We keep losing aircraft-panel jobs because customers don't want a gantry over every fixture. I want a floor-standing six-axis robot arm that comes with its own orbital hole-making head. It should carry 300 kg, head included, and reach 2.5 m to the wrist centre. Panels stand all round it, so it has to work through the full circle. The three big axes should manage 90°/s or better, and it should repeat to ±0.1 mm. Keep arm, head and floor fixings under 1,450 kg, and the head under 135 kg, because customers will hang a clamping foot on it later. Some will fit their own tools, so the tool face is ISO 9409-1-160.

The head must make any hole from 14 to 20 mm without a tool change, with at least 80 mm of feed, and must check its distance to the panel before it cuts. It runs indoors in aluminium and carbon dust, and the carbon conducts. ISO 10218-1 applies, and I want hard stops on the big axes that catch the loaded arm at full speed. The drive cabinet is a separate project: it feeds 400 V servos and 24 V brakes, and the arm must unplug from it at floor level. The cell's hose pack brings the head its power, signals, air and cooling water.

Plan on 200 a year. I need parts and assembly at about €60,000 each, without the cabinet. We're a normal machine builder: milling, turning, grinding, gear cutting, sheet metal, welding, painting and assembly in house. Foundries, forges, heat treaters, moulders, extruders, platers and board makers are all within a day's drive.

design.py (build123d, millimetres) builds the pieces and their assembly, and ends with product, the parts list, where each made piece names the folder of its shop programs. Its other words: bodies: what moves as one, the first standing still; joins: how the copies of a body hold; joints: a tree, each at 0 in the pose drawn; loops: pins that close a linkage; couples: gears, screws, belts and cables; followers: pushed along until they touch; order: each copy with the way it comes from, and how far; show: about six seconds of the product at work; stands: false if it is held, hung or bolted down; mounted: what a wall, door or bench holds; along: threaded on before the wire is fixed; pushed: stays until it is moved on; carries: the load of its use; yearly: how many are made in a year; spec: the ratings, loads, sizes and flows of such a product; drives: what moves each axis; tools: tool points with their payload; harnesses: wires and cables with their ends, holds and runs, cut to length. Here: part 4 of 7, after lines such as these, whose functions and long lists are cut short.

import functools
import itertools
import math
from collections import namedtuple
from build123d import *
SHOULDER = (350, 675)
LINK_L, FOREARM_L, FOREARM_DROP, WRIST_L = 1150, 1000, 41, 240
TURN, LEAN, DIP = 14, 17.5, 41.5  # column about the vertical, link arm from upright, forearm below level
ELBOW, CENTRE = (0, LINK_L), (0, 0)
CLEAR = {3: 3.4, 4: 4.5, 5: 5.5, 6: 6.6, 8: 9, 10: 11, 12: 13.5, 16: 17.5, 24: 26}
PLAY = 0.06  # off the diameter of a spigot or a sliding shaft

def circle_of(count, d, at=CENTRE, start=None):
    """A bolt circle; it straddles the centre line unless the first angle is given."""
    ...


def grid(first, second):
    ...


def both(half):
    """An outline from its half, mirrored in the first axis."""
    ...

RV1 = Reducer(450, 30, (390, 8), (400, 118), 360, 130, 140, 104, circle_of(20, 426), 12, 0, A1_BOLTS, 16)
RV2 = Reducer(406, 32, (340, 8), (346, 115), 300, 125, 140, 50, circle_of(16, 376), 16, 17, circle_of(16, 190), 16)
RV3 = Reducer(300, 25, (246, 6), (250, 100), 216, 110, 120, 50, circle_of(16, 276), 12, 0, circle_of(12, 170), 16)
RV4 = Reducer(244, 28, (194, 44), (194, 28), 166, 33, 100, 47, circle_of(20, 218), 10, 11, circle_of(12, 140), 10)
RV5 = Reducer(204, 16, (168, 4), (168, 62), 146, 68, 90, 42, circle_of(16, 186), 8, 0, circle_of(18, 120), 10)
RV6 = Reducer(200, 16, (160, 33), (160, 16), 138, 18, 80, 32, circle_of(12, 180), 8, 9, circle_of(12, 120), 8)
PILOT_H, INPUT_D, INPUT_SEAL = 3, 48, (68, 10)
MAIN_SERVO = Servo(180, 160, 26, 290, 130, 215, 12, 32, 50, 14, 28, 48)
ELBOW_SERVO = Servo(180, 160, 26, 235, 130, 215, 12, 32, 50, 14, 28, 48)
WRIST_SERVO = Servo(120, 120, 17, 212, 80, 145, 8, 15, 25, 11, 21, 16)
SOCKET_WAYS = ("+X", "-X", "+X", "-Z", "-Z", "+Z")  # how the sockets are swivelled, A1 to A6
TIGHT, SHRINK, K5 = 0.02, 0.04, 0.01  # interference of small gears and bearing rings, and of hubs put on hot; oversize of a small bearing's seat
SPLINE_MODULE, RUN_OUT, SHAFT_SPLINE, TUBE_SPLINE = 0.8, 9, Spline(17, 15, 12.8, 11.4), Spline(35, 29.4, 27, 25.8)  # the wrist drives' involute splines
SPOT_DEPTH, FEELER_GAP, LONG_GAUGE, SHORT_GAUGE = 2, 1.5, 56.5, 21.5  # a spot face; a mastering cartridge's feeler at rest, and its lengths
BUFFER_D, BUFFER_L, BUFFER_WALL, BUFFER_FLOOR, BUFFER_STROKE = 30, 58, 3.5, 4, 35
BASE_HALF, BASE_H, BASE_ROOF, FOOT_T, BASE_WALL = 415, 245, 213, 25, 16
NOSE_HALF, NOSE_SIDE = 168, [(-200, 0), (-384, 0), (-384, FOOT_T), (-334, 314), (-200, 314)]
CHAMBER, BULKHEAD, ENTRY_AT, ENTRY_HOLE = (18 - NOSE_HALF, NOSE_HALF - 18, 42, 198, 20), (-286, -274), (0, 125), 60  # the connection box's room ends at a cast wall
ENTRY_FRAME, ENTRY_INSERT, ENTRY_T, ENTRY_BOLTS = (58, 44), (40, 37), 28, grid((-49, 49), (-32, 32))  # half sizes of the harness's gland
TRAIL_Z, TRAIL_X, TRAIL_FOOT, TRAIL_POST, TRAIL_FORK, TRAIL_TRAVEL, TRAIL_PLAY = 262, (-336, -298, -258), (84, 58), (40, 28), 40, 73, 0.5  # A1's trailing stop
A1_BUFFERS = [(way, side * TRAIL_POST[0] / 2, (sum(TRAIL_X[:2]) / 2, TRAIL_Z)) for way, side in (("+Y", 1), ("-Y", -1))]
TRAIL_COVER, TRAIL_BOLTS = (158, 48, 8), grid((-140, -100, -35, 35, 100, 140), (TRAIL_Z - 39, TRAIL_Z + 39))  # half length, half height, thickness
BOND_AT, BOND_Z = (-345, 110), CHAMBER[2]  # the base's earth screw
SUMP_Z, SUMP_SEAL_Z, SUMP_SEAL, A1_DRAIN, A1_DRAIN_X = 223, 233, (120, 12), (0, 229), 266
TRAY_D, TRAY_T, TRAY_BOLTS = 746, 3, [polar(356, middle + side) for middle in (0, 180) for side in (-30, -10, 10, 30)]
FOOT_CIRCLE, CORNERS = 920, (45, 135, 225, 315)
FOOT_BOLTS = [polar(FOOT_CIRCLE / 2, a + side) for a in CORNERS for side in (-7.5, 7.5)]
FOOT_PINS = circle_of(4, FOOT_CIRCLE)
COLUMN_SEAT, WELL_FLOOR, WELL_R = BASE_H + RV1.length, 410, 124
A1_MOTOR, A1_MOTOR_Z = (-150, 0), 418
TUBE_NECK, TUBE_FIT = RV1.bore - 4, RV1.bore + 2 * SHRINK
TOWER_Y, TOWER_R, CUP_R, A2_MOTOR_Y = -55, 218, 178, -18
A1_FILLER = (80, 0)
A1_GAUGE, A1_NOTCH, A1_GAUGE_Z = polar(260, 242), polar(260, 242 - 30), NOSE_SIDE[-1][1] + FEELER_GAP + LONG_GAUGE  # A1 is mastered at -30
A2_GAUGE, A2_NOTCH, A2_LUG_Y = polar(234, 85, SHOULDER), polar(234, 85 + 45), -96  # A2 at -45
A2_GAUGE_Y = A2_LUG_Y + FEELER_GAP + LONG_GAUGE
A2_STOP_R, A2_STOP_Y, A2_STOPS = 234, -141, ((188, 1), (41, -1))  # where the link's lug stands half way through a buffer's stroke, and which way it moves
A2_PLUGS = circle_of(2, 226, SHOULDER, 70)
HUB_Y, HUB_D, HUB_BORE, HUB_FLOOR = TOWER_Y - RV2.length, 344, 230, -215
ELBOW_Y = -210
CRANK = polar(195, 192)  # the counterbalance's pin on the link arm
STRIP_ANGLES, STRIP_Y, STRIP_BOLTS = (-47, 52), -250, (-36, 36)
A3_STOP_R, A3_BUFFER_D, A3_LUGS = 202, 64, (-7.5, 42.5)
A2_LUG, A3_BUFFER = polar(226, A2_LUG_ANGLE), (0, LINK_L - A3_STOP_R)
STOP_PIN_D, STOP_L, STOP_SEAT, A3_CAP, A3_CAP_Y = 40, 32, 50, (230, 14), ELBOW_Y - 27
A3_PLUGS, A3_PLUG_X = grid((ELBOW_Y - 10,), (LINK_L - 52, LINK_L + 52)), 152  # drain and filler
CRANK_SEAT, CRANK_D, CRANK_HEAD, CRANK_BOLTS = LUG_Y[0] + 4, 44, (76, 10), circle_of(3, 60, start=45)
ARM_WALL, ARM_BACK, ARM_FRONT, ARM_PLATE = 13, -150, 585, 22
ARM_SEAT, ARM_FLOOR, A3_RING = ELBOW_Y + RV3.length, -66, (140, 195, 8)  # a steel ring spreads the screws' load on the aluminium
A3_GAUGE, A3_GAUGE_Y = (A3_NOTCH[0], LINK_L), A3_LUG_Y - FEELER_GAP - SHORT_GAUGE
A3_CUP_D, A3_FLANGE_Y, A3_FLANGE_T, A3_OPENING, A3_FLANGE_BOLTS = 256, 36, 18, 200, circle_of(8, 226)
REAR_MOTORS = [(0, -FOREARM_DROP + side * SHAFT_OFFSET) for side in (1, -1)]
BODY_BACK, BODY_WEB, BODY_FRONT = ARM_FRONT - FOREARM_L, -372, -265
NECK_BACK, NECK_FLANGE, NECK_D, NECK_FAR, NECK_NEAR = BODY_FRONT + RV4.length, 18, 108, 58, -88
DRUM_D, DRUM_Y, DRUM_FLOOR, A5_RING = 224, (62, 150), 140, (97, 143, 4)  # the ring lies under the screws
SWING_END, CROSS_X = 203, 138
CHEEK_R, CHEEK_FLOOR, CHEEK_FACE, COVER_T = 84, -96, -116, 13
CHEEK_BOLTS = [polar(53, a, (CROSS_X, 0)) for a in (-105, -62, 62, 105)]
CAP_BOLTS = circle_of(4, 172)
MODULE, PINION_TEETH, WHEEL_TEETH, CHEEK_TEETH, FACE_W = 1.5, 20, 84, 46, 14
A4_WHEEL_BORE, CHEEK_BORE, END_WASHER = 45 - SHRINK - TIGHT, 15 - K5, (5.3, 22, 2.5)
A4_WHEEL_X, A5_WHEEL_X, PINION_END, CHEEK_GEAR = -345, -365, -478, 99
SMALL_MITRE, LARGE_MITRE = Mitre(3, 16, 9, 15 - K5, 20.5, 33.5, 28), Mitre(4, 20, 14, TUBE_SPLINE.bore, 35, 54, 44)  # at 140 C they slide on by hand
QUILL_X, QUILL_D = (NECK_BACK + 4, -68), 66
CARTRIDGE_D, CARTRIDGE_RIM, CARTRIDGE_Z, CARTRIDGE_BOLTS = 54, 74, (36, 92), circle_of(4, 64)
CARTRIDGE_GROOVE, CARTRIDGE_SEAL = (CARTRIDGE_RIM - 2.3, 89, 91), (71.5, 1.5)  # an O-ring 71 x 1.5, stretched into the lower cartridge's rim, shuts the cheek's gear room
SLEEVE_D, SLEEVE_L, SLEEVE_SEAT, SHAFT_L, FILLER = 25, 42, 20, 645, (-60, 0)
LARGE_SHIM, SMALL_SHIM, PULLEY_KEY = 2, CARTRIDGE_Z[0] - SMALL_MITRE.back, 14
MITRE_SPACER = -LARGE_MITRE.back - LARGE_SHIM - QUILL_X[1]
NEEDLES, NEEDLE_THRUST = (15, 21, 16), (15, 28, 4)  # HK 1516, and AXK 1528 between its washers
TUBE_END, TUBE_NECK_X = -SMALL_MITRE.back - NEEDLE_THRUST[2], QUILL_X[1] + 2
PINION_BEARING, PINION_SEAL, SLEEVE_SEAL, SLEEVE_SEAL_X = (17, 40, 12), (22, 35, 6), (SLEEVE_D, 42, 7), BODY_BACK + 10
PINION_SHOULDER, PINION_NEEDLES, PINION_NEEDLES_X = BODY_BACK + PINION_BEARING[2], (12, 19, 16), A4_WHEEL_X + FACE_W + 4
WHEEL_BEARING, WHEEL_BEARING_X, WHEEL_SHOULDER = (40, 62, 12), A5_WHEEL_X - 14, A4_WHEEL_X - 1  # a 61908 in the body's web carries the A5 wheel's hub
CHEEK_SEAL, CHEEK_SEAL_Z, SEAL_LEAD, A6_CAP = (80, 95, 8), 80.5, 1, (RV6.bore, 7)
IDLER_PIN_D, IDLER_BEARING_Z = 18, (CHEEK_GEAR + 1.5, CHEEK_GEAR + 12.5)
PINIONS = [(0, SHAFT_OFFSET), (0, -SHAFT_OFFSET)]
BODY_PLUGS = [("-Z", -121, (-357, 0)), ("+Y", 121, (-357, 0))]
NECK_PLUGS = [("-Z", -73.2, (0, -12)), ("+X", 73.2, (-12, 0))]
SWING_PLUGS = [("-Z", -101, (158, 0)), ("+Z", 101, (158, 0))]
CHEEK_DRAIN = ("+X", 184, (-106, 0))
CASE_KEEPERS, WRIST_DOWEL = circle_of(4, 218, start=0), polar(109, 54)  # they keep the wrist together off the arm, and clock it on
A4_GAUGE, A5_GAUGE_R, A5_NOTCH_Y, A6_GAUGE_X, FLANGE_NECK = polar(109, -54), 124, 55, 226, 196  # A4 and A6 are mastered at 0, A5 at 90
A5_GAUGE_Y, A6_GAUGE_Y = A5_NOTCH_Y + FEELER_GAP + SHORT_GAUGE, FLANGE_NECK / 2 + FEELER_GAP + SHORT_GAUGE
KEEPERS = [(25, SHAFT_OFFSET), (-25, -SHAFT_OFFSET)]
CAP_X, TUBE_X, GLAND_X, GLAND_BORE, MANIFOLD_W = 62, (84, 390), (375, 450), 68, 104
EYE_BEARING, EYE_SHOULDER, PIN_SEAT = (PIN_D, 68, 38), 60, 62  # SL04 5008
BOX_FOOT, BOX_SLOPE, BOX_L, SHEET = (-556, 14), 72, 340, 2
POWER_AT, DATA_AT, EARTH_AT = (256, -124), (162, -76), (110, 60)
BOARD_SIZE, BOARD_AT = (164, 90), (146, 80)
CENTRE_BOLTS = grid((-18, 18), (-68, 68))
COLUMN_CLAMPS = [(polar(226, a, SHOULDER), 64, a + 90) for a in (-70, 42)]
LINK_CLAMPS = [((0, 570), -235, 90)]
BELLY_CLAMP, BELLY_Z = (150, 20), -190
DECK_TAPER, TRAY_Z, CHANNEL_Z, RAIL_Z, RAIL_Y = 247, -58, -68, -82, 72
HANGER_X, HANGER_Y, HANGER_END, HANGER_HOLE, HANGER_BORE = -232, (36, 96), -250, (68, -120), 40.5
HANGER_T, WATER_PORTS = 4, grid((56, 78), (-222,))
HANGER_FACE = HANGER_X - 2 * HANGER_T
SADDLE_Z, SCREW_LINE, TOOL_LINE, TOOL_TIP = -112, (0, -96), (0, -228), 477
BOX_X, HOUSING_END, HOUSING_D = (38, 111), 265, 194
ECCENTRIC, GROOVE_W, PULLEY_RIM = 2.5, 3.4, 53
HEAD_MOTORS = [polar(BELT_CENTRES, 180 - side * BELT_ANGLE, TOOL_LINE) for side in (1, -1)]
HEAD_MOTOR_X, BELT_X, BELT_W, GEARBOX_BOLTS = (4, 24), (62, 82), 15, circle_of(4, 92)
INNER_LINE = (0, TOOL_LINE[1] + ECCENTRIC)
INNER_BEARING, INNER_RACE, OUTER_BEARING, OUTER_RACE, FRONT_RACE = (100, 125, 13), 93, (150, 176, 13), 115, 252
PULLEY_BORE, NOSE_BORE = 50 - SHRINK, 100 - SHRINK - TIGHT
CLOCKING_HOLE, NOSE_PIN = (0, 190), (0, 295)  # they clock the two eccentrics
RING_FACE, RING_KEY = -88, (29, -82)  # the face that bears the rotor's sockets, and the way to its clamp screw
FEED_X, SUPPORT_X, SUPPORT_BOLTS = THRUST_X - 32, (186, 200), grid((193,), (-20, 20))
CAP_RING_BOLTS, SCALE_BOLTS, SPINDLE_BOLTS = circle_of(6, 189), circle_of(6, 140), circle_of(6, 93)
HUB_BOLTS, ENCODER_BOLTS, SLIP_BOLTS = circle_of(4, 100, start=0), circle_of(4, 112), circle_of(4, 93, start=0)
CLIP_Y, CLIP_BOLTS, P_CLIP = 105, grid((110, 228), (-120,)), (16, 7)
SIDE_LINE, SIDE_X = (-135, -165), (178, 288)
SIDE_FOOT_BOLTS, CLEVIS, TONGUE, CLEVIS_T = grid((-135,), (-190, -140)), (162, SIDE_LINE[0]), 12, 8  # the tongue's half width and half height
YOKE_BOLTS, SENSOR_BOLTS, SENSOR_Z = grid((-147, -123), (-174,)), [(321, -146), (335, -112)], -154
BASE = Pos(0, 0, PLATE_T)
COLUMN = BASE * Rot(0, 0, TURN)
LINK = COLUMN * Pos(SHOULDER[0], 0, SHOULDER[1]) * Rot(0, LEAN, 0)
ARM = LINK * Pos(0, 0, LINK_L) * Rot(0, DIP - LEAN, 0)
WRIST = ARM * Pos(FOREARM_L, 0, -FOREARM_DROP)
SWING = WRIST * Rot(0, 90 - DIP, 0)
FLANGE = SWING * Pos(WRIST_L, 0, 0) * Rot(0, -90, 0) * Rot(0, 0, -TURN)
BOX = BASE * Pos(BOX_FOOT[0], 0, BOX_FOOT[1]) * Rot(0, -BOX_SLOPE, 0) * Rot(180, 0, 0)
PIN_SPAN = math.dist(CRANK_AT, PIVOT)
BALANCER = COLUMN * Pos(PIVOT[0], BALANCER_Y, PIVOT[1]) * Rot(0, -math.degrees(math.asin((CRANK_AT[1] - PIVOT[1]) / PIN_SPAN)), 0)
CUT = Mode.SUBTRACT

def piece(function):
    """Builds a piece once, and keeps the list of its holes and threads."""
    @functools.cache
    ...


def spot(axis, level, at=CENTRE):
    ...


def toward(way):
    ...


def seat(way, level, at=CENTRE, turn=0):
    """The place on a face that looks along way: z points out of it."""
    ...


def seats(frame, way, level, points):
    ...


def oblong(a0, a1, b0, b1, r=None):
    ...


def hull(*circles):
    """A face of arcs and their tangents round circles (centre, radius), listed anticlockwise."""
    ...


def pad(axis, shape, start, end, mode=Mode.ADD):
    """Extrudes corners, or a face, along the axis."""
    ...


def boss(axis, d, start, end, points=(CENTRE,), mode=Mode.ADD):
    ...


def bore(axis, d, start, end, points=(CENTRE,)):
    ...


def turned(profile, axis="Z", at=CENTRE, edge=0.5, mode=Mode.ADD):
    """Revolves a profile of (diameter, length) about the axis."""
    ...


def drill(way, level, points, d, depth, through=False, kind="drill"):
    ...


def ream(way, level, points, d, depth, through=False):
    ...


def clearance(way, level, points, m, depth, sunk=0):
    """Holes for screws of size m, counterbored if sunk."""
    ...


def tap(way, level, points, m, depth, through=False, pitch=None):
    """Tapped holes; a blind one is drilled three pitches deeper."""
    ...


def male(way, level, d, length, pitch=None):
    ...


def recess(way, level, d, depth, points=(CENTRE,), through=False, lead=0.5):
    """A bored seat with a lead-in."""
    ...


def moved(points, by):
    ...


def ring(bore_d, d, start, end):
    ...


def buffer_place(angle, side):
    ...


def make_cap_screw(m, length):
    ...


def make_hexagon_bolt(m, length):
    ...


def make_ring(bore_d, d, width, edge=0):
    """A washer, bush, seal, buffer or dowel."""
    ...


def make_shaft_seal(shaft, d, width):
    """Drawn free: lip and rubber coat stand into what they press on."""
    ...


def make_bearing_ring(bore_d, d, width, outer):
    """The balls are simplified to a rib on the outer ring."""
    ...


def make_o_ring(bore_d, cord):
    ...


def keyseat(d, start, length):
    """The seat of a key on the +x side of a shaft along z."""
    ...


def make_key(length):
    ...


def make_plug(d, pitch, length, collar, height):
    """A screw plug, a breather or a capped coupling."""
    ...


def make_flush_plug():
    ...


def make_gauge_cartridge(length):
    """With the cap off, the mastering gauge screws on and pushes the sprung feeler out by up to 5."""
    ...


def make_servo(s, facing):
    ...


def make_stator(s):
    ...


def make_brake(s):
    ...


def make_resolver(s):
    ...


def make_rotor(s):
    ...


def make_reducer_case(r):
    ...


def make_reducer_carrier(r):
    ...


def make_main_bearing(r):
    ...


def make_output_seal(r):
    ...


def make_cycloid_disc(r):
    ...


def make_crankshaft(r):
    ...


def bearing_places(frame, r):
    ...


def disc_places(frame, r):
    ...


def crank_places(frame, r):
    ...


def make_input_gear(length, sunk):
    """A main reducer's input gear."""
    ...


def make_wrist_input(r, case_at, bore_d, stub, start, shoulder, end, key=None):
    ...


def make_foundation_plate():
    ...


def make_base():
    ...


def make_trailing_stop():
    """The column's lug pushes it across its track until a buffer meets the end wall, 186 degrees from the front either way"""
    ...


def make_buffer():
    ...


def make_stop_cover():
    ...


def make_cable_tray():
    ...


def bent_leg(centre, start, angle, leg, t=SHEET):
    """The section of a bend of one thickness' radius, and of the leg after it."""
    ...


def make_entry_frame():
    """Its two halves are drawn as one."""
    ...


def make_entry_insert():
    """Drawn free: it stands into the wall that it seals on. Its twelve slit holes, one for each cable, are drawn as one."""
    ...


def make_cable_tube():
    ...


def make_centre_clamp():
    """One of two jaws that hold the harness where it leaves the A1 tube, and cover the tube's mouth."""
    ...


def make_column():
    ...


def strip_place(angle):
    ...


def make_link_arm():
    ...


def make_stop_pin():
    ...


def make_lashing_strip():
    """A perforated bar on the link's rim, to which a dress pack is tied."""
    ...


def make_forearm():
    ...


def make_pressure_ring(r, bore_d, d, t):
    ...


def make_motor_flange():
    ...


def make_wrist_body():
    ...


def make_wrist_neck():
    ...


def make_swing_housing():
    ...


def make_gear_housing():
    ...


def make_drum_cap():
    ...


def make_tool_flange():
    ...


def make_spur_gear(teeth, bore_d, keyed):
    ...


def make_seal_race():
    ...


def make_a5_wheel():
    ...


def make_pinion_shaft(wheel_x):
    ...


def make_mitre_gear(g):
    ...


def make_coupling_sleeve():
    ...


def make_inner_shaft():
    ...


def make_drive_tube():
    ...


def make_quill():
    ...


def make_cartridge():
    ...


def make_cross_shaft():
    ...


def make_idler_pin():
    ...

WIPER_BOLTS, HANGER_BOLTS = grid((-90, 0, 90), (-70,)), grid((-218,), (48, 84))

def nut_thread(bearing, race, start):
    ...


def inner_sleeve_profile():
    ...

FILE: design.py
@piece
def make_inner_sleeve():
    with BuildPart() as sleeve:
        turned(inner_sleeve_profile())
        nut_thread(INNER_BEARING, INNER_RACE, 66)
        pad("Z", oblong(-4.04, 4.04, 38, 54), 66, 78, CUT)  # the drive pin's slot
        ream("-Y", -50.2, [NOSE_PIN], 5, 8, True)
    return sleeve.part


def spindle_nose_profile():
    """Its neck passes the cutting thrust to the front bearing."""
    return [(NOSE_BORE, HOUSING_END), (108, HOUSING_END), (108, 287), (136, 287), (136, 311), (124, 317), (72, 317), (72, 303), (NOSE_BORE, 303)]


@piece
def make_spindle_nose():
    with BuildPart() as nose:
        turned(spindle_nose_profile())
        recess("+Z", 317, 80, 14, [(0, -ECCENTRIC)], True)
        tap("+Z", 317, moved(SPINDLE_BOLTS, (0, -ECCENTRIC)), 5, 9.5)
        ream("-Y", -68, [NOSE_PIN], 5, 19, True)
    return nose.part


def bearing_cap_profile():
    return ring(164, 202, HOUSING_END, HOUSING_END + 10)


@piece
def make_bearing_cap():
    with BuildPart() as cap:
        turned(bearing_cap_profile())
        clearance("+Z", HOUSING_END + 10, CAP_RING_BOLTS, 5, 10, 6)
    return cap.part


def clamp_ring_profile():
    return [(120, HOUSING_END), (156, HOUSING_END), (156, 277), (170, 277), (170, 285), (120, 285)]


@piece
def make_clamp_ring():
    with BuildPart() as clamp:
        turned(clamp_ring_profile())
        clearance("+Z", 285, SCALE_BOLTS, 4, 20, 8)
    return clamp.part


def bearing_hub_profile():
    race = 65 - TIGHT
    return [(race, 10), (132, 10), (132, 24), (80 - PLAY, 24), (80 - PLAY, 42), (race, 42), (race, 35), (60, 35), (60, 17), (race, 17)]


@piece
def make_bearing_hub():
    with BuildPart() as hub:
        turned(bearing_hub_profile())
        clearance("-Z", 10, HUB_BOLTS, 6, 14, 7)
        tap("-Z", 10, ENCODER_BOLTS, 5, 14, True)
    return hub.part


def hollow_shaft_profile():
    return [(36, RING_FACE), (50 + K5, RING_FACE), (50 + K5, 17), (54, 17), (54, 35), (50 + K5, 35), (50 + K5, 64), (36, 64)]


@piece
def make_hollow_shaft():
    with BuildPart() as shaft:
        turned(hollow_shaft_profile())
        keyseat(50, 47, PULLEY_KEY)
    return shaft.part


@piece
def make_encoder():
    with BuildPart() as encoder:
        turned(ring(60 + PLAY, 126, -62, 10), edge=1.5)
        bore("Z", 18, -62, -8, circle_of(4, 116))
        clearance("-Z", -8, ENCODER_BOLTS, 5, 18)
        tap("-Z", -62, SLIP_BOLTS, 5, 11)
    return encoder.part


@piece
def make_encoder_hub():
    """Its clamp ring stands out behind the encoder."""
    with BuildPart() as hub:
        turned([(50, -74), (68, -74), (68, -63), (60, -63), (60, 8), (50, 8)])
    return hub.part


def ring_mount_profile():
    return ring(80, 108, -90, -62)


@piece
def make_ring_mount():
    with BuildPart() as mount:
        turned(ring_mount_profile())
        clearance("+Z", -62, SLIP_BOLTS, 5, 28)
        drill("-Y", -48, [RING_KEY], 6, 26, True)
    return mount.part


@piece
def make_slip_ring():
    with BuildPart() as stator:
        turned([(0, -222), (18, -222), (18, -205), (80, -205), (80, -156), (82, -156), (82, -144), (80, -144), (80, -98), (104, -98), (104, -90), (56 + PLAY, -90), (56 + PLAY, -196), (0, -196)])
        clearance("-Z", -98, SLIP_BOLTS, 5, 8)
    return stator.part


@piece
def make_slip_ring_rotor():
    with BuildPart() as rotor:
        turned([(0, -195), (56, -195), (56, RING_FACE - 1), (68, RING_FACE - 1), (68, RING_FACE + 12), (50, RING_FACE + 12), (50, RING_FACE), (0, RING_FACE)])
    return rotor.part


@piece
def make_tie_post():
    with BuildPart() as post:
        turned([(0, -45), (5, -45), (5, 0), (0, 0)], edge=0)
        pad("Z", list(circle_of(6, 8 / 0.866, start=0)), 0, 45)
        male("-Z", -45, 5, 45)
    return post.part


@piece
def make_p_clip():
    """The bundle runs along x."""
    with BuildPart() as clip:
        pad("Z", oblong(-6, 6, -6, P_CLIP[0], 1), 0, 2)
        boss("X", 2 * P_CLIP[1], -6, 6, [P_CLIP])
        bore("X", 10, -6, 6, [P_CLIP])
        bore("Z", CLEAR[5], 0, 2)
    return clip.part


@piece
def make_spindle():
    with BuildPart() as spindle:
        turned([(0, 140), (80 - PLAY, 140), (80 - PLAY, 317), (104, 317), (104, 325), (80, 325), (80, 345), (56, 352), (52, 384), (30 + PLAY, 384), (30 + PLAY, 300), (42, 300), (42, 170), (0, 170)], edge=1)
        clearance("+Z", 325, SPINDLE_BOLTS, 5, 8)
    return spindle.part


@piece
def make_spindle_shaft():
    with BuildPart() as shaft:
        turned([(0, 170.05), (41, 170.05), (41, 299.95), (30, 299.95), (30, 395), (34, 395), (34, 412), (26, 416), (12, 416), (12, 386), (0, 386)])  # ER20 collet and nut
    return shaft.part


@piece
def make_cutter():
    with BuildPart() as cutter:
        turned(ring(0, 12, 386, TOOL_TIP))
        bore("Z", 5, TOOL_TIP - 22, TOOL_TIP, circle_of(4, 12))
    return cutter.part


# Head: sensor slide

@piece
def make_cylinder_bracket():
    """Its tongue lies in the cylinder's clevis, with its end against the cylinder."""
    (y, z), foot = SIDE_LINE, (BOX_X[1] + SHEET, BOX_X[1] + 12)
    with BuildPart() as bracket:
        pad("Y", [(x, z + dz, *r) for x, dz, *r in both([(foot[0], 33), (foot[1], 33), (foot[1], TONGUE, 5.5), (SIDE_X[0], TONGUE)])], y - TONGUE, y + TONGUE)
        clearance("-X", foot[0], SIDE_FOOT_BOLTS, 6, foot[1] - foot[0])
        drill("+Z", z + TONGUE, [CLEVIS], 8.1, 2 * TONGUE, True)
    return bracket.part


@piece
def make_side_cylinder():
    y, z = SIDE_LINE
    with BuildPart() as cylinder:
        pad("X", oblong(y - 23, y + 23, z - 23, z + 23, 5), *SIDE_X)
        for a, b in grid((-12, 0, 12), (-23, 23)):  # sensor grooves
            pad("X", oblong(y + a - 2, y + a + 2, z + b - 3, z + b + 3), SIDE_X[0] + 8, SIDE_X[1], CUT)
            pad("X", oblong(y + b - 3, y + b + 3, z + a - 2, z + a + 2), SIDE_X[0] + 8, SIDE_X[1], CUT)
        bore("X", 32, SIDE_X[0] + 20, SIDE_X[0] + 82, [SIDE_LINE])
        bore("X", 8 + PLAY, SIDE_X[0] + 82, SIDE_X[1], grid((y - 9, y + 9), (z,)))
        for side in (1, -1):
            pad("Z", hull((CLEVIS, 11), ((SIDE_X[0] + 4, y), 14)), z + side * TONGUE, z + side * (TONGUE + CLEVIS_T))
        drill("+Z", z + TONGUE + CLEVIS_T, [CLEVIS], 8.1, CLEVIS_T, True)
        tap("+Z", z - TONGUE, [CLEVIS], 8, CLEVIS_T, True)
    return cylinder.part


@piece
def make_side_piston():
    y, z = SIDE_LINE
    with BuildPart() as piston:
        boss("X", 32 - PLAY, SIDE_X[0] + 20, SIDE_X[0] + 32, [SIDE_LINE])
        boss("X", 8, SIDE_X[0] + 32, SIDE_X[1] + 2, grid((y - 9, y + 9), (z,)))
        pad("X", oblong(y - 21, y + 21, z - 18, z + 10, 3), SIDE_X[1] + 1, SIDE_X[1] + 10)
        tap("+X", SIDE_X[1] + 10, YOKE_BOLTS, 4, 9, True)
    return piston.part


@piece
def make_sensor_bracket():
    x = SIDE_X[1] + 10
    with BuildPart() as bracket:
        pad("Y", [(x, SENSOR_Z), (x, -184), (x + 8, -184), (x + 8, SENSOR_Z - 8, 5.5), (x + 45, SENSOR_Z - 8), (x + 45, SENSOR_Z)], -155, -105)
        clearance("-X", x, YOKE_BOLTS, 4, 8)
        tap("+Z", SENSOR_Z, SENSOR_BOLTS, 4, 8, True)
    return bracket.part


@piece
def make_laser_sensor():
    with BuildPart() as sensor:
        pad("Z", [(291, -82, 4), (366, -82, 4), (366, -102, 4), (328, -157, 4), (311, -157, 4), (311, -112, 3), (291, -110, 4)], SENSOR_Z, SENSOR_Z + 16)
        clearance("+Z", SENSOR_Z + 16, [*SENSOR_BOLTS, (299, -92), (357, -91)], 4, 16, 4)
    return sensor.part


@piece
def make_socket_hanger():
    """It carries the head's supply socket and water couplings."""
    hung = RAIL_Z - 2 * HANGER_T
    with BuildPart() as hanger:
        pad("Y", bent_leg((HANGER_X, hung), 180, -90, 26, HANGER_T), *HANGER_Y)
        pad("X", [*[(y, hung) for y in HANGER_Y[::-1]], *[(y, HANGER_END, 4) for y in HANGER_Y]], HANGER_FACE, HANGER_FACE + HANGER_T)
        bore("Z", CLEAR[6], RAIL_Z - HANGER_T, RAIL_Z, HANGER_BOLTS)
        bore("X", HANGER_BORE, HANGER_FACE, HANGER_FACE + HANGER_T, [HANGER_HOLE])
        tap("-X", HANGER_FACE, WATER_PORTS, 10, HANGER_T, True, 1)
    return hanger.part


@piece
def make_head_socket():
    with BuildPart() as socket:
        turned([(0, -12), (40, -12), (40, 0), (48, 0), (48, 4), (45, 4), (45, 18), (40, 18), (40, 6), (0, 6)])
        male("-Z", -12, 40, 12, 1.5)
    return socket.part


# Places

A1_CASE, A1_OUT = BASE * Pos(0, 0, BASE_H), COLUMN * Pos(0, 0, BASE_H)
A2_CASE, A2_OUT = COLUMN * seat("-Y", TOWER_Y, SHOULDER), LINK * seat("-Y", TOWER_Y)
A3_CASE, A3_OUT = LINK * seat("+Y", ELBOW_Y, ELBOW), ARM * seat("+Y", ELBOW_Y)
A4_CASE = A4_OUT = WRIST * seat("+X", BODY_FRONT)
A5_CASE, A5_OUT = WRIST * seat("+Y", NECK_FAR), SWING * seat("+Y", NECK_FAR)
TOOL_FACE = FLANGE * seat("-Z", 0)
A6_CASE, A6_OUT = SWING * seat("+X", SWING_END), TOOL_FACE * Pos(0, 0, SWING_END - WRIST_L)
PINION_TURN, SMALL_TURN, LARGE_TURN = 180 / PINION_TEETH, 180 / SMALL_MITRE.teeth, 180 / LARGE_MITRE.teeth  # a tooth faces a gap
A1_SERVO = COLUMN * seat("+Z", A1_MOTOR_Z, A1_MOTOR)
A2_SERVO = COLUMN * seat("+Y", A2_MOTOR_Y, SHOULDER)
A3_SERVO = ARM * seat("+Y", A3_FLANGE_Y + A3_FLANGE_T)
A4_SERVO, A5_SERVO = (ARM * seat("-X", ARM_BACK, at, -90) for at in REAR_MOTORS)
A6_SERVO = WRIST * seat("-X", BODY_BACK, turn=-90)
CENTRE_LINE = WRIST * seat("+X", 0)
A4_LINE, A5_LINE = (WRIST * seat("+X", 0, at, PINION_TURN) for at in PINIONS)
A6_LINE = CENTRE_LINE * Rot(0, 0, SMALL_TURN)
A5_INPUT, A6_INPUT = WRIST * seat("+Y", 0, turn=LARGE_TURN), SWING * seat("+X", CROSS_X, turn=SMALL_TURN)
MESH_TURN = (90 - DIP) % (360 / CHEEK_TEETH)
UPPER_CROSS, LOWER_CROSS = WRIST * seat("-Y", 0), SWING * seat("-Y", 0, (CROSS_X, 0))
LOWER_SHAFT, IDLER = LOWER_CROSS * Rot(0, 0, MESH_TURN), SWING * seat("-Y", 0, (CROSS_X / 2, 0), 180 / CHEEK_TEETH - MESH_TURN)
A6_INPUT *= Rot(0, 0, -MESH_TURN)
SHAFT_START, A6_START = PINION_END - SHAFT_L, A5_WHEEL_X - 21.5
ROD_LINE, ROD_EYE = BALANCER * seat("+X", 0), BALANCER * Pos(PIN_SPAN, 0, 0)
GLAND = ROD_LINE * Pos(0, 0, GLAND_X[1])
EYE_BEARINGS = [eye * seat("-Y", EYE_BEARING[2] / 2) for eye in (BALANCER, ROD_EYE)]
CRANK_PIN = LINK * seat("-Y", CRANK_SEAT, CRANK)
BOX_FLOOR = BOX * Pos(1, 0, SHEET) * Rot(0, -BOX_SLOPE, 0) * Rot(180, 0, 0) * Pos(SHEET / math.tan(math.radians(BOX_SLOPE)), 0, 0)
EARTH, BOND = BOX_FLOOR * seat("+Z", SHEET, EARTH_AT), BASE * seat("+Z", BOND_Z, BOND_AT)
BOX_WALL = BOX * seat("+Y", -NOSE_HALF - SHEET, BOARD_AT)
TOOL, INNER, FEED = (FLANGE * seat("+X", 0, at) for at in (TOOL_LINE, INNER_LINE, SCREW_LINE))
GEARBOXES = [FLANGE * seat("-X", x, at) for x, at in zip(HEAD_MOTOR_X, HEAD_MOTORS)]
FEED_GEAR = FLANGE * Pos(spot("X", FEED_X, SCREW_LINE))
FEED_SERVO = FEED_GEAR * seat("-Y", -55, (-32, 0), -90)
CLAMPS = [*(frame * seat("+Y", y, at, -angle) for frame, clamps in ((COLUMN, COLUMN_CLAMPS), (LINK, LINK_CLAMPS)) for at, y, angle in clamps), ARM * seat("-Z", BELLY_Z, BELLY_CLAMP, -90)]
HEAD_SOCKET, WATER_COUPLINGS = FLANGE * seat("-X", HANGER_FACE, HANGER_HOLE), seats(FLANGE, "-X", HANGER_FACE, WATER_PORTS)
NUT_PLATES = seats(FLANGE, "+X", BOX_X[0], HEAD_MOTORS)
ENTRY = BASE * seat("-X", BULKHEAD[0], ENTRY_AT)


def up(frame, z, x=0):
    return frame * Pos(x, 0, z)


def point(frame, *at):
    return [round(v, 3) for v in (frame * Pos(*at)).position]


def heading(frame, way="+Z", length=1):
    return [round(v, 6) for v in (frame * Pos(toward(way) * length)).position - frame.position]


def each(name, last, first=1):
    return [f"{name}-{k}" for k in range(first, last + 1)]


if __name__ == "__main__":
    assembly = Compound(children=[
        *[Rot(0, 0, corner) * make_foundation_plate() for corner in CORNERS],  # Foundation plate
        *[Pos(*at) * make_ring(0, 16, 60, 1.6) for at in FOOT_PINS],  # Locating pin
        BASE * make_base(),  # Base-1
        *[BASE * seat(*at) * make_buffer() for at in A1_BUFFERS],  # A1 buffer
        *[up(BASE * seat(*at), BUFFER_FLOOR) * make_cap_screw(6, 16) for at in A1_BUFFERS],  # A1 buffer screw
        BASE * make_trailing_stop(),  # Trailing stop-1
        BASE * seat("+X", TRAIL_X[0] - TRAIL_COVER[2]) * make_stop_cover(),  # Stop cover-1
        *[at * make_cap_screw(8, 25) for at in seats(BASE, "-X", TRAIL_X[0] - TRAIL_COVER[2], TRAIL_BOLTS)],  # Stop cover screw
        BOND * make_ring(6.4, 11, 0.7),  # Bond washer-1
        up(BOND, 1.9) * make_cap_screw(6, 12),  # Bond screw-1
        ENTRY * make_entry_frame(),  # Entry frame-1
        ENTRY * make_entry_insert(),  # Entry insert-1
        *[at * make_cap_screw(6, 40) for at in seats(ENTRY, "+Z", ENTRY_T, ENTRY_BOLTS)],  # Entry screw
        up(BASE, -TRAY_T) * make_cable_tray(),  # Cable tray-1
        *[at * make_cap_screw(6, 12) for at in seats(BASE, "-Z", -TRAY_T, TRAY_BOLTS)],  # Tray screw
        *[at * make_ring(25, 44, 4) for at in seats(BASE, "+Z", FOOT_T, FOOT_BOLTS)],  # Foundation washer
        *[at * make_ring(25.6, 36, 2) for at in seats(BASE, "+Z", FOOT_T + 4, FOOT_BOLTS)],  # Safety washer
        *[at * make_hexagon_bolt(24, 55) for at in seats(BASE, "+Z", FOOT_T + 6, FOOT_BOLTS)],  # Foundation bolt
        up(BASE, SUMP_SEAL_Z - SUMP_SEAL[1]) * make_shaft_seal(TUBE_NECK, *SUMP_SEAL),  # Sump seal-1
        BASE * seat("+X", A1_DRAIN_X, A1_DRAIN) * make_plug(14, 1.5, 11, 19, 4),  # Drain plug-1
        A1_CASE * make_reducer_case(RV1),  # A1 reducer case-1
        *[at * make_main_bearing(RV1) for at in bearing_places(A1_CASE, RV1)],  # A1 main bearing
        A1_CASE * make_output_seal(RV1),  # A1 output seal-1
        A1_OUT * make_reducer_carrier(RV1),  # A1 reducer carrier-1
        *[at * make_cycloid_disc(RV1) for at in disc_places(A1_OUT, RV1)],  # A1 cycloid disc
        *[at * make_crankshaft(RV1) for at in crank_places(A1_OUT, RV1)],  # A1 crankshaft
        *[at * make_cap_screw(12, 50) for at in seats(A1_CASE, "+Z", RV1.t, RV1.case_bolts)],  # A1 case screw
        COLUMN * make_cable_tube(),  # Cable tube-1
        COLUMN * make_column(),  # Column-1
        *[at * make_cap_screw(16, 55) for at in seats(COLUMN, "+Z", WELL_FLOOR - SPOT_DEPTH, RV1.out_bolts)],  # Carrier screw
        up(A1_SERVO, -20) * make_shaft_seal(INPUT_D, *INPUT_SEAL),  # Input seal-1
        COLUMN * seat("+Z", WELL_FLOOR, A1_FILLER) * make_flush_plug(),  # Flush plug-1
        COLUMN * seat("+Z", WELL_FLOOR) * make_centre_clamp(),  # Centre clamp-1
        COLUMN * seat("+Z", WELL_FLOOR, turn=180) * make_centre_clamp(),  # Centre clamp-2
        *[at * make_ring(6.4, 18, 1.6) for at in seats(COLUMN, "+Z", WELL_FLOOR + 20, CENTRE_BOLTS)],  # Centre clamp washer
        *[at * make_cap_screw(6, 30) for at in seats(COLUMN, "+Z", WELL_FLOOR + 21.6, CENTRE_BOLTS)],  # Centre clamp screw
        A1_SERVO * make_servo(MAIN_SERVO, SOCKET_WAYS[0]),  # A1 motor-1
        A1_SERVO * make_stator(MAIN_SERVO),  # Main stator-1
        A1_SERVO * make_brake(MAIN_SERVO),  # Main brake-1
        A1_SERVO * make_resolver(MAIN_SERVO),  # Main resolver-1
        A1_SERVO * make_rotor(MAIN_SERVO),  # Main rotor-1
        A1_SERVO * make_input_gear(70, 10),  # A1 input gear-1
        *[at * make_cap_screw(10, 30) for at in seats(A1_SERVO, "-Z", -60, [CENTRE])],  # Draw bolt
        *[at * make_cap_screw(12, 30) for at in seats(A1_SERVO, "+Z", MAIN_SERVO.flange, circle_of(4, MAIN_SERVO.pcd))],  # Main motor screw
        A2_CASE * make_reducer_case(RV2),  # A2 reducer case-1
        *[at * make_main_bearing(RV2) for at in bearing_places(A2_CASE, RV2)],  # A2 main bearing
        A2_CASE * make_output_seal(RV2),  # A2 output seal-1
        A2_OUT * make_reducer_carrier(RV2),  # A2 reducer carrier-1
        *[at * make_cycloid_disc(RV2) for at in disc_places(A2_OUT, RV2)],  # A2 cycloid disc
        *[at * make_crankshaft(RV2) for at in crank_places(A2_OUT, RV2)],  # A2 crankshaft
        *[at * make_cap_screw(16, 40) for at in seats(A2_CASE, "+Z", RV2.t - RV2.sunk, RV2.case_bolts)],  # A2 case screw
        up(A2_SERVO, -20) * make_shaft_seal(INPUT_D, *INPUT_SEAL),  # Input seal-2
        *[at * make_plug(14, 1.5, 11, 19, 4) for at in seats(COLUMN, "+Y", A2_MOTOR_Y, A2_PLUGS)],  # Drain plug
        A2_SERVO * make_servo(MAIN_SERVO, SOCKET_WAYS[1]),  # A2 motor-1
        A2_SERVO * make_stator(MAIN_SERVO),  # Main stator-2
        A2_SERVO * make_brake(MAIN_SERVO),  # Main brake-2
        A2_SERVO * make_resolver(MAIN_SERVO),  # Main resolver-2
        A2_SERVO * make_rotor(MAIN_SERVO),  # Main rotor-2
        A2_SERVO * make_input_gear(70, 10),  # A2 input gear-1
        *[at * make_cap_screw(10, 30) for at in seats(A2_SERVO, "-Z", -60, [CENTRE])],  # Draw bolt
        *[at * make_cap_screw(12, 30) for at in seats(A2_SERVO, "+Z", MAIN_SERVO.flange, circle_of(4, MAIN_SERVO.pcd))],  # Main motor screw

        *[COLUMN * buffer_place(*stop) * make_buffer() for stop in A2_STOPS],  # A2 buffer
        *[up(COLUMN * buffer_place(*stop), BUFFER_FLOOR) * make_cap_screw(6, 16) for stop in A2_STOPS],  # A2 buffer screw
        COLUMN * seat("+Z", A1_GAUGE_Z, A1_GAUGE) * make_gauge_cartridge(LONG_GAUGE),  # Long gauge cartridge-1
        COLUMN * seat("+Y", A2_GAUGE_Y, A2_GAUGE) * make_gauge_cartridge(LONG_GAUGE),  # Long gauge cartridge-2
        LINK * make_link_arm(),  # Link arm-1
        *[at * make_cap_screw(16, 55) for at in seats(LINK, "-Y", HUB_FLOOR + SPOT_DEPTH, RV2.out_bolts)],  # Link screw
        LINK * strip_place(STRIP_ANGLES[0]) * make_lashing_strip(),  # Lashing strip-1
        *[at * make_cap_screw(5, 16) for at in seats(LINK * strip_place(STRIP_ANGLES[0]), "+Z", 8, grid(STRIP_BOLTS, (0,)))],  # Strip screw
        LINK * strip_place(STRIP_ANGLES[1]) * make_lashing_strip(),  # Lashing strip-2
        *[at * make_cap_screw(5, 16) for at in seats(LINK * strip_place(STRIP_ANGLES[1]), "+Z", 8, grid(STRIP_BOLTS, (0,)))],  # Strip screw
        LINK * seat("+Y", A3_CAP_Y, ELBOW) * make_ring(0, A3_CAP[0] + 0.1, A3_CAP[1], 1),  # A3 end cap-1
        *[at * make_plug(10, 1, 8, 14, 3) for at in seats(LINK, "+X", A3_PLUG_X, A3_PLUGS)],  # Small plug
        LINK * seat("-Y", A3_GAUGE_Y, A3_GAUGE) * make_gauge_cartridge(SHORT_GAUGE),  # Gauge cartridge-1
        A3_CASE * make_reducer_case(RV3),  # A3 reducer case-1
        *[at * make_main_bearing(RV3) for at in bearing_places(A3_CASE, RV3)],  # A3 main bearing
        A3_CASE * make_output_seal(RV3),  # A3 output seal-1
        A3_OUT * make_reducer_carrier(RV3),  # A3 reducer carrier-1
        *[at * make_cycloid_disc(RV3) for at in disc_places(A3_OUT, RV3)],  # A3 cycloid disc
        *[at * make_crankshaft(RV3) for at in crank_places(A3_OUT, RV3)],  # A3 crankshaft
        *[at * make_cap_screw(12, 45) for at in seats(A3_CASE, "+Z", RV3.t, RV3.case_bolts)],  # A3 case screw
        LINK * seat("+Y", ELBOW_Y, A3_BUFFER) * make_ring(STOP_PIN_D + 0.1, A3_BUFFER_D, STOP_L, 1),  # A3 buffer-1
        LINK * seat("+Y", ELBOW_Y, A3_BUFFER) * make_stop_pin(),  # Stop pin-1
        ARM * make_forearm(),  # Forearm-1
        ARM * seat("+Y", ARM_SEAT + PILOT_H + 1) * make_shaft_seal(INPUT_D, *INPUT_SEAL),  # Input seal-3
        ARM * seat("+Y", ARM_FLOOR) * make_pressure_ring(RV3, *A3_RING),  # A3 pressure ring-1
        *[at * make_cap_screw(16, 65) for at in seats(ARM, "+Y", ARM_FLOOR + A3_RING[2], RV3.out_bolts)],  # A3 carrier screw
        ARM * seat("+Y", A3_FLANGE_Y) * make_motor_flange(),  # Motor flange-1
        *[at * make_cap_screw(8, 25) for at in seats(ARM, "+Y", A3_FLANGE_Y + 9, A3_FLANGE_BOLTS)],  # Motor flange screw
        A3_SERVO * make_servo(ELBOW_SERVO, SOCKET_WAYS[2]),  # A3 motor-1
        A3_SERVO * make_stator(ELBOW_SERVO),  # Elbow stator-1
        A3_SERVO * make_brake(ELBOW_SERVO),  # Elbow brake-1
        A3_SERVO * make_resolver(ELBOW_SERVO),  # Elbow resolver-1
        A3_SERVO * make_rotor(ELBOW_SERVO),  # Elbow rotor-1
        A3_SERVO * make_input_gear(268, 48),  # A3 input gear-1
        *[at * make_cap_screw(10, 190) for at in seats(A3_SERVO, "-Z", -220, [CENTRE])],  # Long draw bolt
        *[at * make_cap_screw(12, 30) for at in seats(A3_SERVO, "+Z", ELBOW_SERVO.flange, circle_of(4, ELBOW_SERVO.pcd))],  # Main motor screw
        WRIST * seat("+X", BODY_BACK - 12, WRIST_DOWEL) * make_ring(0, 8, 20, 0.8),  # Dowel-1
        WRIST * make_wrist_neck(),  # Wrist neck-1
        *[WRIST * seat(*plug) * make_flush_plug() for plug in NECK_PLUGS],  # Flush plug
        WRIST * seat("+X", NECK_BACK + NECK_FLANGE, A4_GAUGE) * make_gauge_cartridge(SHORT_GAUGE),  # Gauge cartridge-2
        CENTRE_LINE * make_quill(),  # Quill-1
        CENTRE_LINE * make_drive_tube(),  # Drive tube-1
        up(CENTRE_LINE, QUILL_X[0]) * make_bearing_ring(30, 55, 13, False),  # Bearing 6006 inner-1
        up(CENTRE_LINE, QUILL_X[0]) * make_bearing_ring(30, 55, 13, True),  # Bearing 6006 outer-1
        up(CENTRE_LINE, QUILL_X[1] - 13) * make_bearing_ring(30, 55, 13, False),  # Bearing 6006 inner-2
        up(CENTRE_LINE, QUILL_X[1] - 13) * make_bearing_ring(30, 55, 13, True),  # Bearing 6006 outer-2
        up(CENTRE_LINE, TUBE_END - NEEDLES[2]) * make_ring(NEEDLES[0] + 0.04, *NEEDLES[1:], 0.3),  # Needle bearing-1
        up(CENTRE_LINE, QUILL_X[1]) * make_ring(30.1, 38, MITRE_SPACER),  # Mitre spacer-1
        up(CENTRE_LINE, QUILL_X[1] + MITRE_SPACER) * make_ring(30.1, 38, LARGE_SHIM),  # Large shim pack-1
        WRIST * seat("-X", 0) * make_mitre_gear(LARGE_MITRE),  # Large mitre gear-1
        up(A6_LINE, A6_START) * make_inner_shaft(),  # Inner shaft-1
        up(A6_LINE, A6_START + SLEEVE_SEAT - SLEEVE_L) * make_coupling_sleeve(),  # Coupling sleeve-1
        up(A6_LINE, A6_START + SLEEVE_SEAT) * make_ring(16.1, 26, 1.44),  # Thrust washer-1
        up(A6_LINE, TUBE_END + 0.04) * make_ring(NEEDLE_THRUST[0] + 0.1, NEEDLE_THRUST[1], NEEDLE_THRUST[2] - 0.04),  # Needle thrust bearing-1
        up(A6_LINE, 1.5 - SMALL_MITRE.back, 7.5) * make_key(10),  # Key 5x10-1
        A6_LINE * Rot(180, 0, 0) * make_mitre_gear(SMALL_MITRE),  # Small mitre gear-1
        A4_CASE * make_reducer_case(RV4),  # A4 reducer case-1
        *[at * make_main_bearing(RV4) for at in bearing_places(A4_CASE, RV4)],  # A4 main bearing
        A4_CASE * make_output_seal(RV4),  # A4 output seal-1
        A4_OUT * make_reducer_carrier(RV4),  # A4 reducer carrier-1
        *[at * make_cycloid_disc(RV4) for at in disc_places(A4_OUT, RV4)],  # A4 cycloid disc
        *[at * make_crankshaft(RV4) for at in crank_places(A4_OUT, RV4)],  # A4 crankshaft
        CENTRE_LINE * make_wrist_input(RV4, BODY_FRONT, 33, 45, A4_WHEEL_X, A4_WHEEL_X + FACE_W, NECK_BACK - 4, 10),  # A4 input gear-1
        *[at * make_cap_screw(10, 190) for at in seats(A4_CASE, "+Z", RV4.t - RV4.sunk, RV4.case_bolts)],  # Wrist screw
        *[at * make_cap_screw(10, 30) for at in seats(WRIST, "+X", NECK_BACK + NECK_FLANGE, RV4.out_bolts)],  # Neck screw
        up(CENTRE_LINE, A4_WHEEL_X + 1.5, 22.5) * make_key(10),  # Key 5x10-2
        up(CENTRE_LINE, A4_WHEEL_X) * make_spur_gear(WHEEL_TEETH, A4_WHEEL_BORE, True),  # A4 wheel-1
        CENTRE_LINE * make_a5_wheel(),  # A5 wheel-1
        up(CENTRE_LINE, WHEEL_BEARING_X) * make_bearing_ring(*WHEEL_BEARING, False),  # Bearing 61908 inner-1
        up(CENTRE_LINE, WHEEL_BEARING_X) * make_bearing_ring(*WHEEL_BEARING, True),  # Bearing 61908 outer-1
        WRIST * make_wrist_body(),  # Wrist body-1
        *[up(line, PINION_NEEDLES_X) * make_ring(PINION_NEEDLES[0] + 0.04, *PINION_NEEDLES[1:], 0.3) for line in (A4_LINE, A5_LINE)],  # Pinion needle bearing
        *[at * make_cap_screw(6, 30) for at in seats(A4_CASE, "+Z", RV4.t - 7, CASE_KEEPERS)],  # A4 case screw
        up(CENTRE_LINE, SLEEVE_SEAL_X) * make_shaft_seal(*SLEEVE_SEAL),  # Sleeve seal-1
        A4_LINE * make_pinion_shaft(A4_WHEEL_X),  # A4 pinion shaft-1
        up(A4_LINE, PINION_SHOULDER + 0.5) * make_shaft_seal(*PINION_SEAL),  # Pinion seal-1
        up(A4_LINE, PINION_SHOULDER - PINION_BEARING[2]) * make_bearing_ring(*PINION_BEARING, False),  # Bearing 6203 inner-1
        up(A4_LINE, PINION_SHOULDER - PINION_BEARING[2]) * make_bearing_ring(*PINION_BEARING, True),  # Bearing 6203 outer-1
        A5_LINE * make_pinion_shaft(A5_WHEEL_X),  # A5 pinion shaft-1
        up(A5_LINE, PINION_SHOULDER + 0.5) * make_shaft_seal(*PINION_SEAL),  # Pinion seal-2
        up(A5_LINE, PINION_SHOULDER - PINION_BEARING[2]) * make_bearing_ring(*PINION_BEARING, False),  # Bearing 6203 inner-2
        up(A5_LINE, PINION_SHOULDER - PINION_BEARING[2]) * make_bearing_ring(*PINION_BEARING, True),  # Bearing 6203 outer-2
        *[at * make_ring(5.3, 15, 1.2) for at in seats(WRIST, "-X", BODY_BACK, KEEPERS)],  # Bearing keeper
        *[at * make_cap_screw(5, 12) for at in seats(WRIST, "-X", BODY_BACK - 1.2, KEEPERS)],  # Keeper screw
        *[WRIST * seat(*plug) * make_plug(10, 1, 8, 14, 3) for plug in BODY_PLUGS],  # Small plug
        A6_SERVO * make_servo(WRIST_SERVO, SOCKET_WAYS[5]),  # A6 motor-1
        A6_SERVO * make_stator(WRIST_SERVO),  # Wrist stator-1
        A6_SERVO * make_brake(WRIST_SERVO),  # Wrist brake-1
        A6_SERVO * make_resolver(WRIST_SERVO),  # Wrist resolver-1
        A6_SERVO * Rot(0, 0, 90 - SMALL_TURN) * make_rotor(WRIST_SERVO),  # Wrist rotor-1
        *[at * make_cap_screw(8, 25) for at in seats(A6_SERVO, "+Z", WRIST_SERVO.flange, circle_of(4, WRIST_SERVO.pcd))],  # Wrist motor screw
        UPPER_CROSS * make_cartridge(),  # Cartridge-1
        UPPER_CROSS * make_cross_shaft(),  # Cross shaft-1
        up(UPPER_CROSS, CARTRIDGE_Z[0]) * make_bearing_ring(15, 32, 9, False),  # Bearing 6002 inner-1
        up(UPPER_CROSS, CARTRIDGE_Z[0]) * make_bearing_ring(15, 32, 9, True),  # Bearing 6002 outer-1
        up(UPPER_CROSS, CARTRIDGE_Z[1] - 9) * make_bearing_ring(15, 32, 9, False),  # Bearing 6002 inner-2
        up(UPPER_CROSS, CARTRIDGE_Z[1] - 9) * make_bearing_ring(15, 32, 9, True),  # Bearing 6002 outer-2
        up(UPPER_CROSS, SMALL_MITRE.back) * make_ring(15.1, 21, SMALL_SHIM),  # Small shim pack-1
        up(UPPER_CROSS, CARTRIDGE_Z[1]) * make_ring(15.1, 21, CHEEK_GEAR - CARTRIDGE_Z[1]),  # Gear spacer-1
        up(UPPER_CROSS, SMALL_MITRE.front + 1.5, 7.5) * make_key(10),  # Key 5x10-3
        up(UPPER_CROSS, CHEEK_GEAR + 2, 7.5) * make_key(10),  # Key 5x10-4
        UPPER_CROSS * make_mitre_gear(SMALL_MITRE),  # Small mitre gear-2
        *[at * make_cap_screw(4, 12) for at in seats(UPPER_CROSS, "+Z", CARTRIDGE_Z[1], CARTRIDGE_BOLTS)],  # Cartridge screw
        A5_CASE * make_reducer_case(RV5),  # A5 reducer case-1
        *[at * make_main_bearing(RV5) for at in bearing_places(A5_CASE, RV5)],  # A5 main bearing
        A5_CASE * make_output_seal(RV5),  # A5 output seal-1
        A5_OUT * make_reducer_carrier(RV5),  # A5 reducer carrier-1
        *[at * make_cycloid_disc(RV5) for at in disc_places(A5_OUT, RV5)],  # A5 cycloid disc
        *[at * make_crankshaft(RV5) for at in crank_places(A5_OUT, RV5)],  # A5 crankshaft
        A5_INPUT * make_wrist_input(RV5, NECK_FAR, 0, TUBE_SPLINE.d, LARGE_MITRE.front, LARGE_MITRE.back + LARGE_SHIM, 110),  # A5 input gear-1
        up(A5_INPUT, LARGE_MITRE.back) * make_ring(30.1, 38, LARGE_SHIM),  # Large shim pack-2
        A5_INPUT * make_mitre_gear(LARGE_MITRE),  # Large mitre gear-2
        *[at * make_cap_screw(8, 30) for at in seats(A5_CASE, "+Z", RV5.t, RV5.case_bolts)],  # A5 case screw
        SWING * make_swing_housing(),  # Swing housing-1
        SWING * seat("+Y", DRUM_FLOOR) * make_pressure_ring(RV5, *A5_RING),  # A5 pressure ring-1
        *[at * make_cap_screw(10, 30) for at in seats(SWING, "+Y", DRUM_FLOOR + A5_RING[2], RV5.out_bolts)],  # Swing screw
        *[SWING * seat(*plug) * make_flush_plug() for plug in (*SWING_PLUGS, CHEEK_DRAIN)],  # Flush plug
        SWING * seat("+Y", A5_GAUGE_Y, (0, -A5_GAUGE_R)) * make_gauge_cartridge(SHORT_GAUGE),  # Gauge cartridge-3
        SWING * seat("+Y", A6_GAUGE_Y, (A6_GAUGE_X, 0)) * make_gauge_cartridge(SHORT_GAUGE),  # Gauge cartridge-4
        SWING * seat("+Y", DRUM_Y[1]) * make_drum_cap(),  # Drum cap-1
        *[at * make_cap_screw(5, 16) for at in seats(SWING, "+Y", DRUM_Y[1] + 8, CAP_BOLTS)],  # Drum cap screw
        LOWER_CROSS * make_cartridge(),  # Cartridge-2
        up(LOWER_CROSS, sum(CARTRIDGE_GROOVE[1:]) / 2) * make_o_ring(*CARTRIDGE_SEAL),  # Cartridge O-ring-1
        LOWER_SHAFT * make_cross_shaft(),  # Cross shaft-2
        up(LOWER_CROSS, CARTRIDGE_Z[0]) * make_bearing_ring(15, 32, 9, False),  # Bearing 6002 inner-3
        up(LOWER_CROSS, CARTRIDGE_Z[0]) * make_bearing_ring(15, 32, 9, True),  # Bearing 6002 outer-3
        up(LOWER_CROSS, CARTRIDGE_Z[1] - 9) * make_bearing_ring(15, 32, 9, False),  # Bearing 6002 inner-4
        up(LOWER_CROSS, CARTRIDGE_Z[1] - 9) * make_bearing_ring(15, 32, 9, True),  # Bearing 6002 outer-4
        up(LOWER_CROSS, SMALL_MITRE.back) * make_ring(15.1, 21, SMALL_SHIM),  # Small shim pack-2
        up(LOWER_CROSS, CARTRIDGE_Z[1]) * make_ring(15.1, 21, CHEEK_GEAR - CARTRIDGE_Z[1]),  # Gear spacer-2
        up(LOWER_SHAFT, SMALL_MITRE.front + 1.5, 7.5) * make_key(10),  # Key 5x10-5
        up(LOWER_SHAFT, CHEEK_GEAR + 2, 7.5) * make_key(10),  # Key 5x10-6
        LOWER_SHAFT * make_mitre_gear(SMALL_MITRE),  # Small mitre gear-3
        *[at * make_cap_screw(4, 12) for at in seats(LOWER_CROSS, "+Z", CARTRIDGE_Z[1], CARTRIDGE_BOLTS)],  # Cartridge screw
        A6_CASE * make_reducer_case(RV6),  # A6 reducer case-1
        *[at * make_main_bearing(RV6) for at in bearing_places(A6_CASE, RV6)],  # A6 main bearing
        A6_CASE * make_output_seal(RV6),  # A6 output seal-1
        A6_OUT * make_reducer_carrier(RV6),  # A6 reducer carrier-1
        *[at * make_cycloid_disc(RV6) for at in disc_places(A6_OUT, RV6)],  # A6 cycloid disc
        *[at * make_crankshaft(RV6) for at in crank_places(A6_OUT, RV6)],  # A6 crankshaft
        A6_INPUT * make_wrist_input(RV6, SWING_END - CROSS_X, 0, 15 + K5, SMALL_MITRE.front, SMALL_MITRE.back + SMALL_SHIM, 76, 10),  # A6 input gear-1
        up(A6_INPUT, SMALL_MITRE.back) * make_ring(15.1, 21, SMALL_SHIM),  # Small shim pack-3
        up(A6_INPUT, SMALL_MITRE.front + 1.5, 7.5) * make_key(10),  # Key 5x10-7
        A6_INPUT * make_mitre_gear(SMALL_MITRE),  # Small mitre gear-4
        *[at * make_cap_screw(8, 20) for at in seats(A6_CASE, "+Z", RV6.t - RV6.sunk, RV6.case_bolts)],  # A6 screw
        up(A6_OUT, RV6.length + PILOT_H - A6_CAP[1]) * make_ring(0, A6_CAP[0] + 0.3, A6_CAP[1], 0.5),  # A6 end cap-1
        TOOL_FACE * make_tool_flange(),  # Tool flange-1
        *[at * make_cap_screw(8, 20) for at in seats(TOOL_FACE, "+Z", -9, RV6.out_bolts)],  # A6 screw
        up(UPPER_CROSS, 70) * make_bearing_ring(80, 100, 10, False),  # Bearing 61816 inner-1
        up(UPPER_CROSS, 70) * make_bearing_ring(80, 100, 10, True),  # Bearing 61816 outer-1
        SWING * make_gear_housing(),  # Gear housing-1
        UPPER_CROSS * make_seal_race(),  # Seal race-1
        up(UPPER_CROSS, CHEEK_SEAL_Z) * make_shaft_seal(*CHEEK_SEAL),  # Cheek seal-1
        *[at * make_cap_screw(8, 20) for at in seats(SWING, "-Y", CHEEK_FLOOR, CHEEK_BOLTS)],  # Gear housing screw
        IDLER * make_idler_pin(),  # Idler pin-1
        *[up(shaft, CHEEK_GEAR) * make_spur_gear(CHEEK_TEETH, CHEEK_BORE, True) for shaft in (UPPER_CROSS, LOWER_SHAFT)],  # Cheek gear
        *[up(shaft, CHEEK_GEAR + FACE_W) * make_ring(*END_WASHER) for shaft in (UPPER_CROSS, LOWER_SHAFT)],  # End washer
        *[up(shaft, CHEEK_GEAR + FACE_W + END_WASHER[2]) * make_cap_screw(5, 16) for shaft in (UPPER_CROSS, LOWER_SHAFT)],  # Cheek gear screw
        up(IDLER, CHEEK_GEAR) * make_spur_gear(CHEEK_TEETH, 35 - TIGHT, False),  # Idler gear-1
        up(IDLER, IDLER_BEARING_Z[0]) * make_bearing_ring(15, 35, 11, False),  # Bearing 6202 inner-1
        up(IDLER, IDLER_BEARING_Z[0]) * make_bearing_ring(15, 35, 11, True),  # Bearing 6202 outer-1
        up(IDLER, IDLER_BEARING_Z[1]) * make_ring(15.1, 21, -CHEEK_FACE - IDLER_BEARING_Z[1]),  # Idler spacer-1
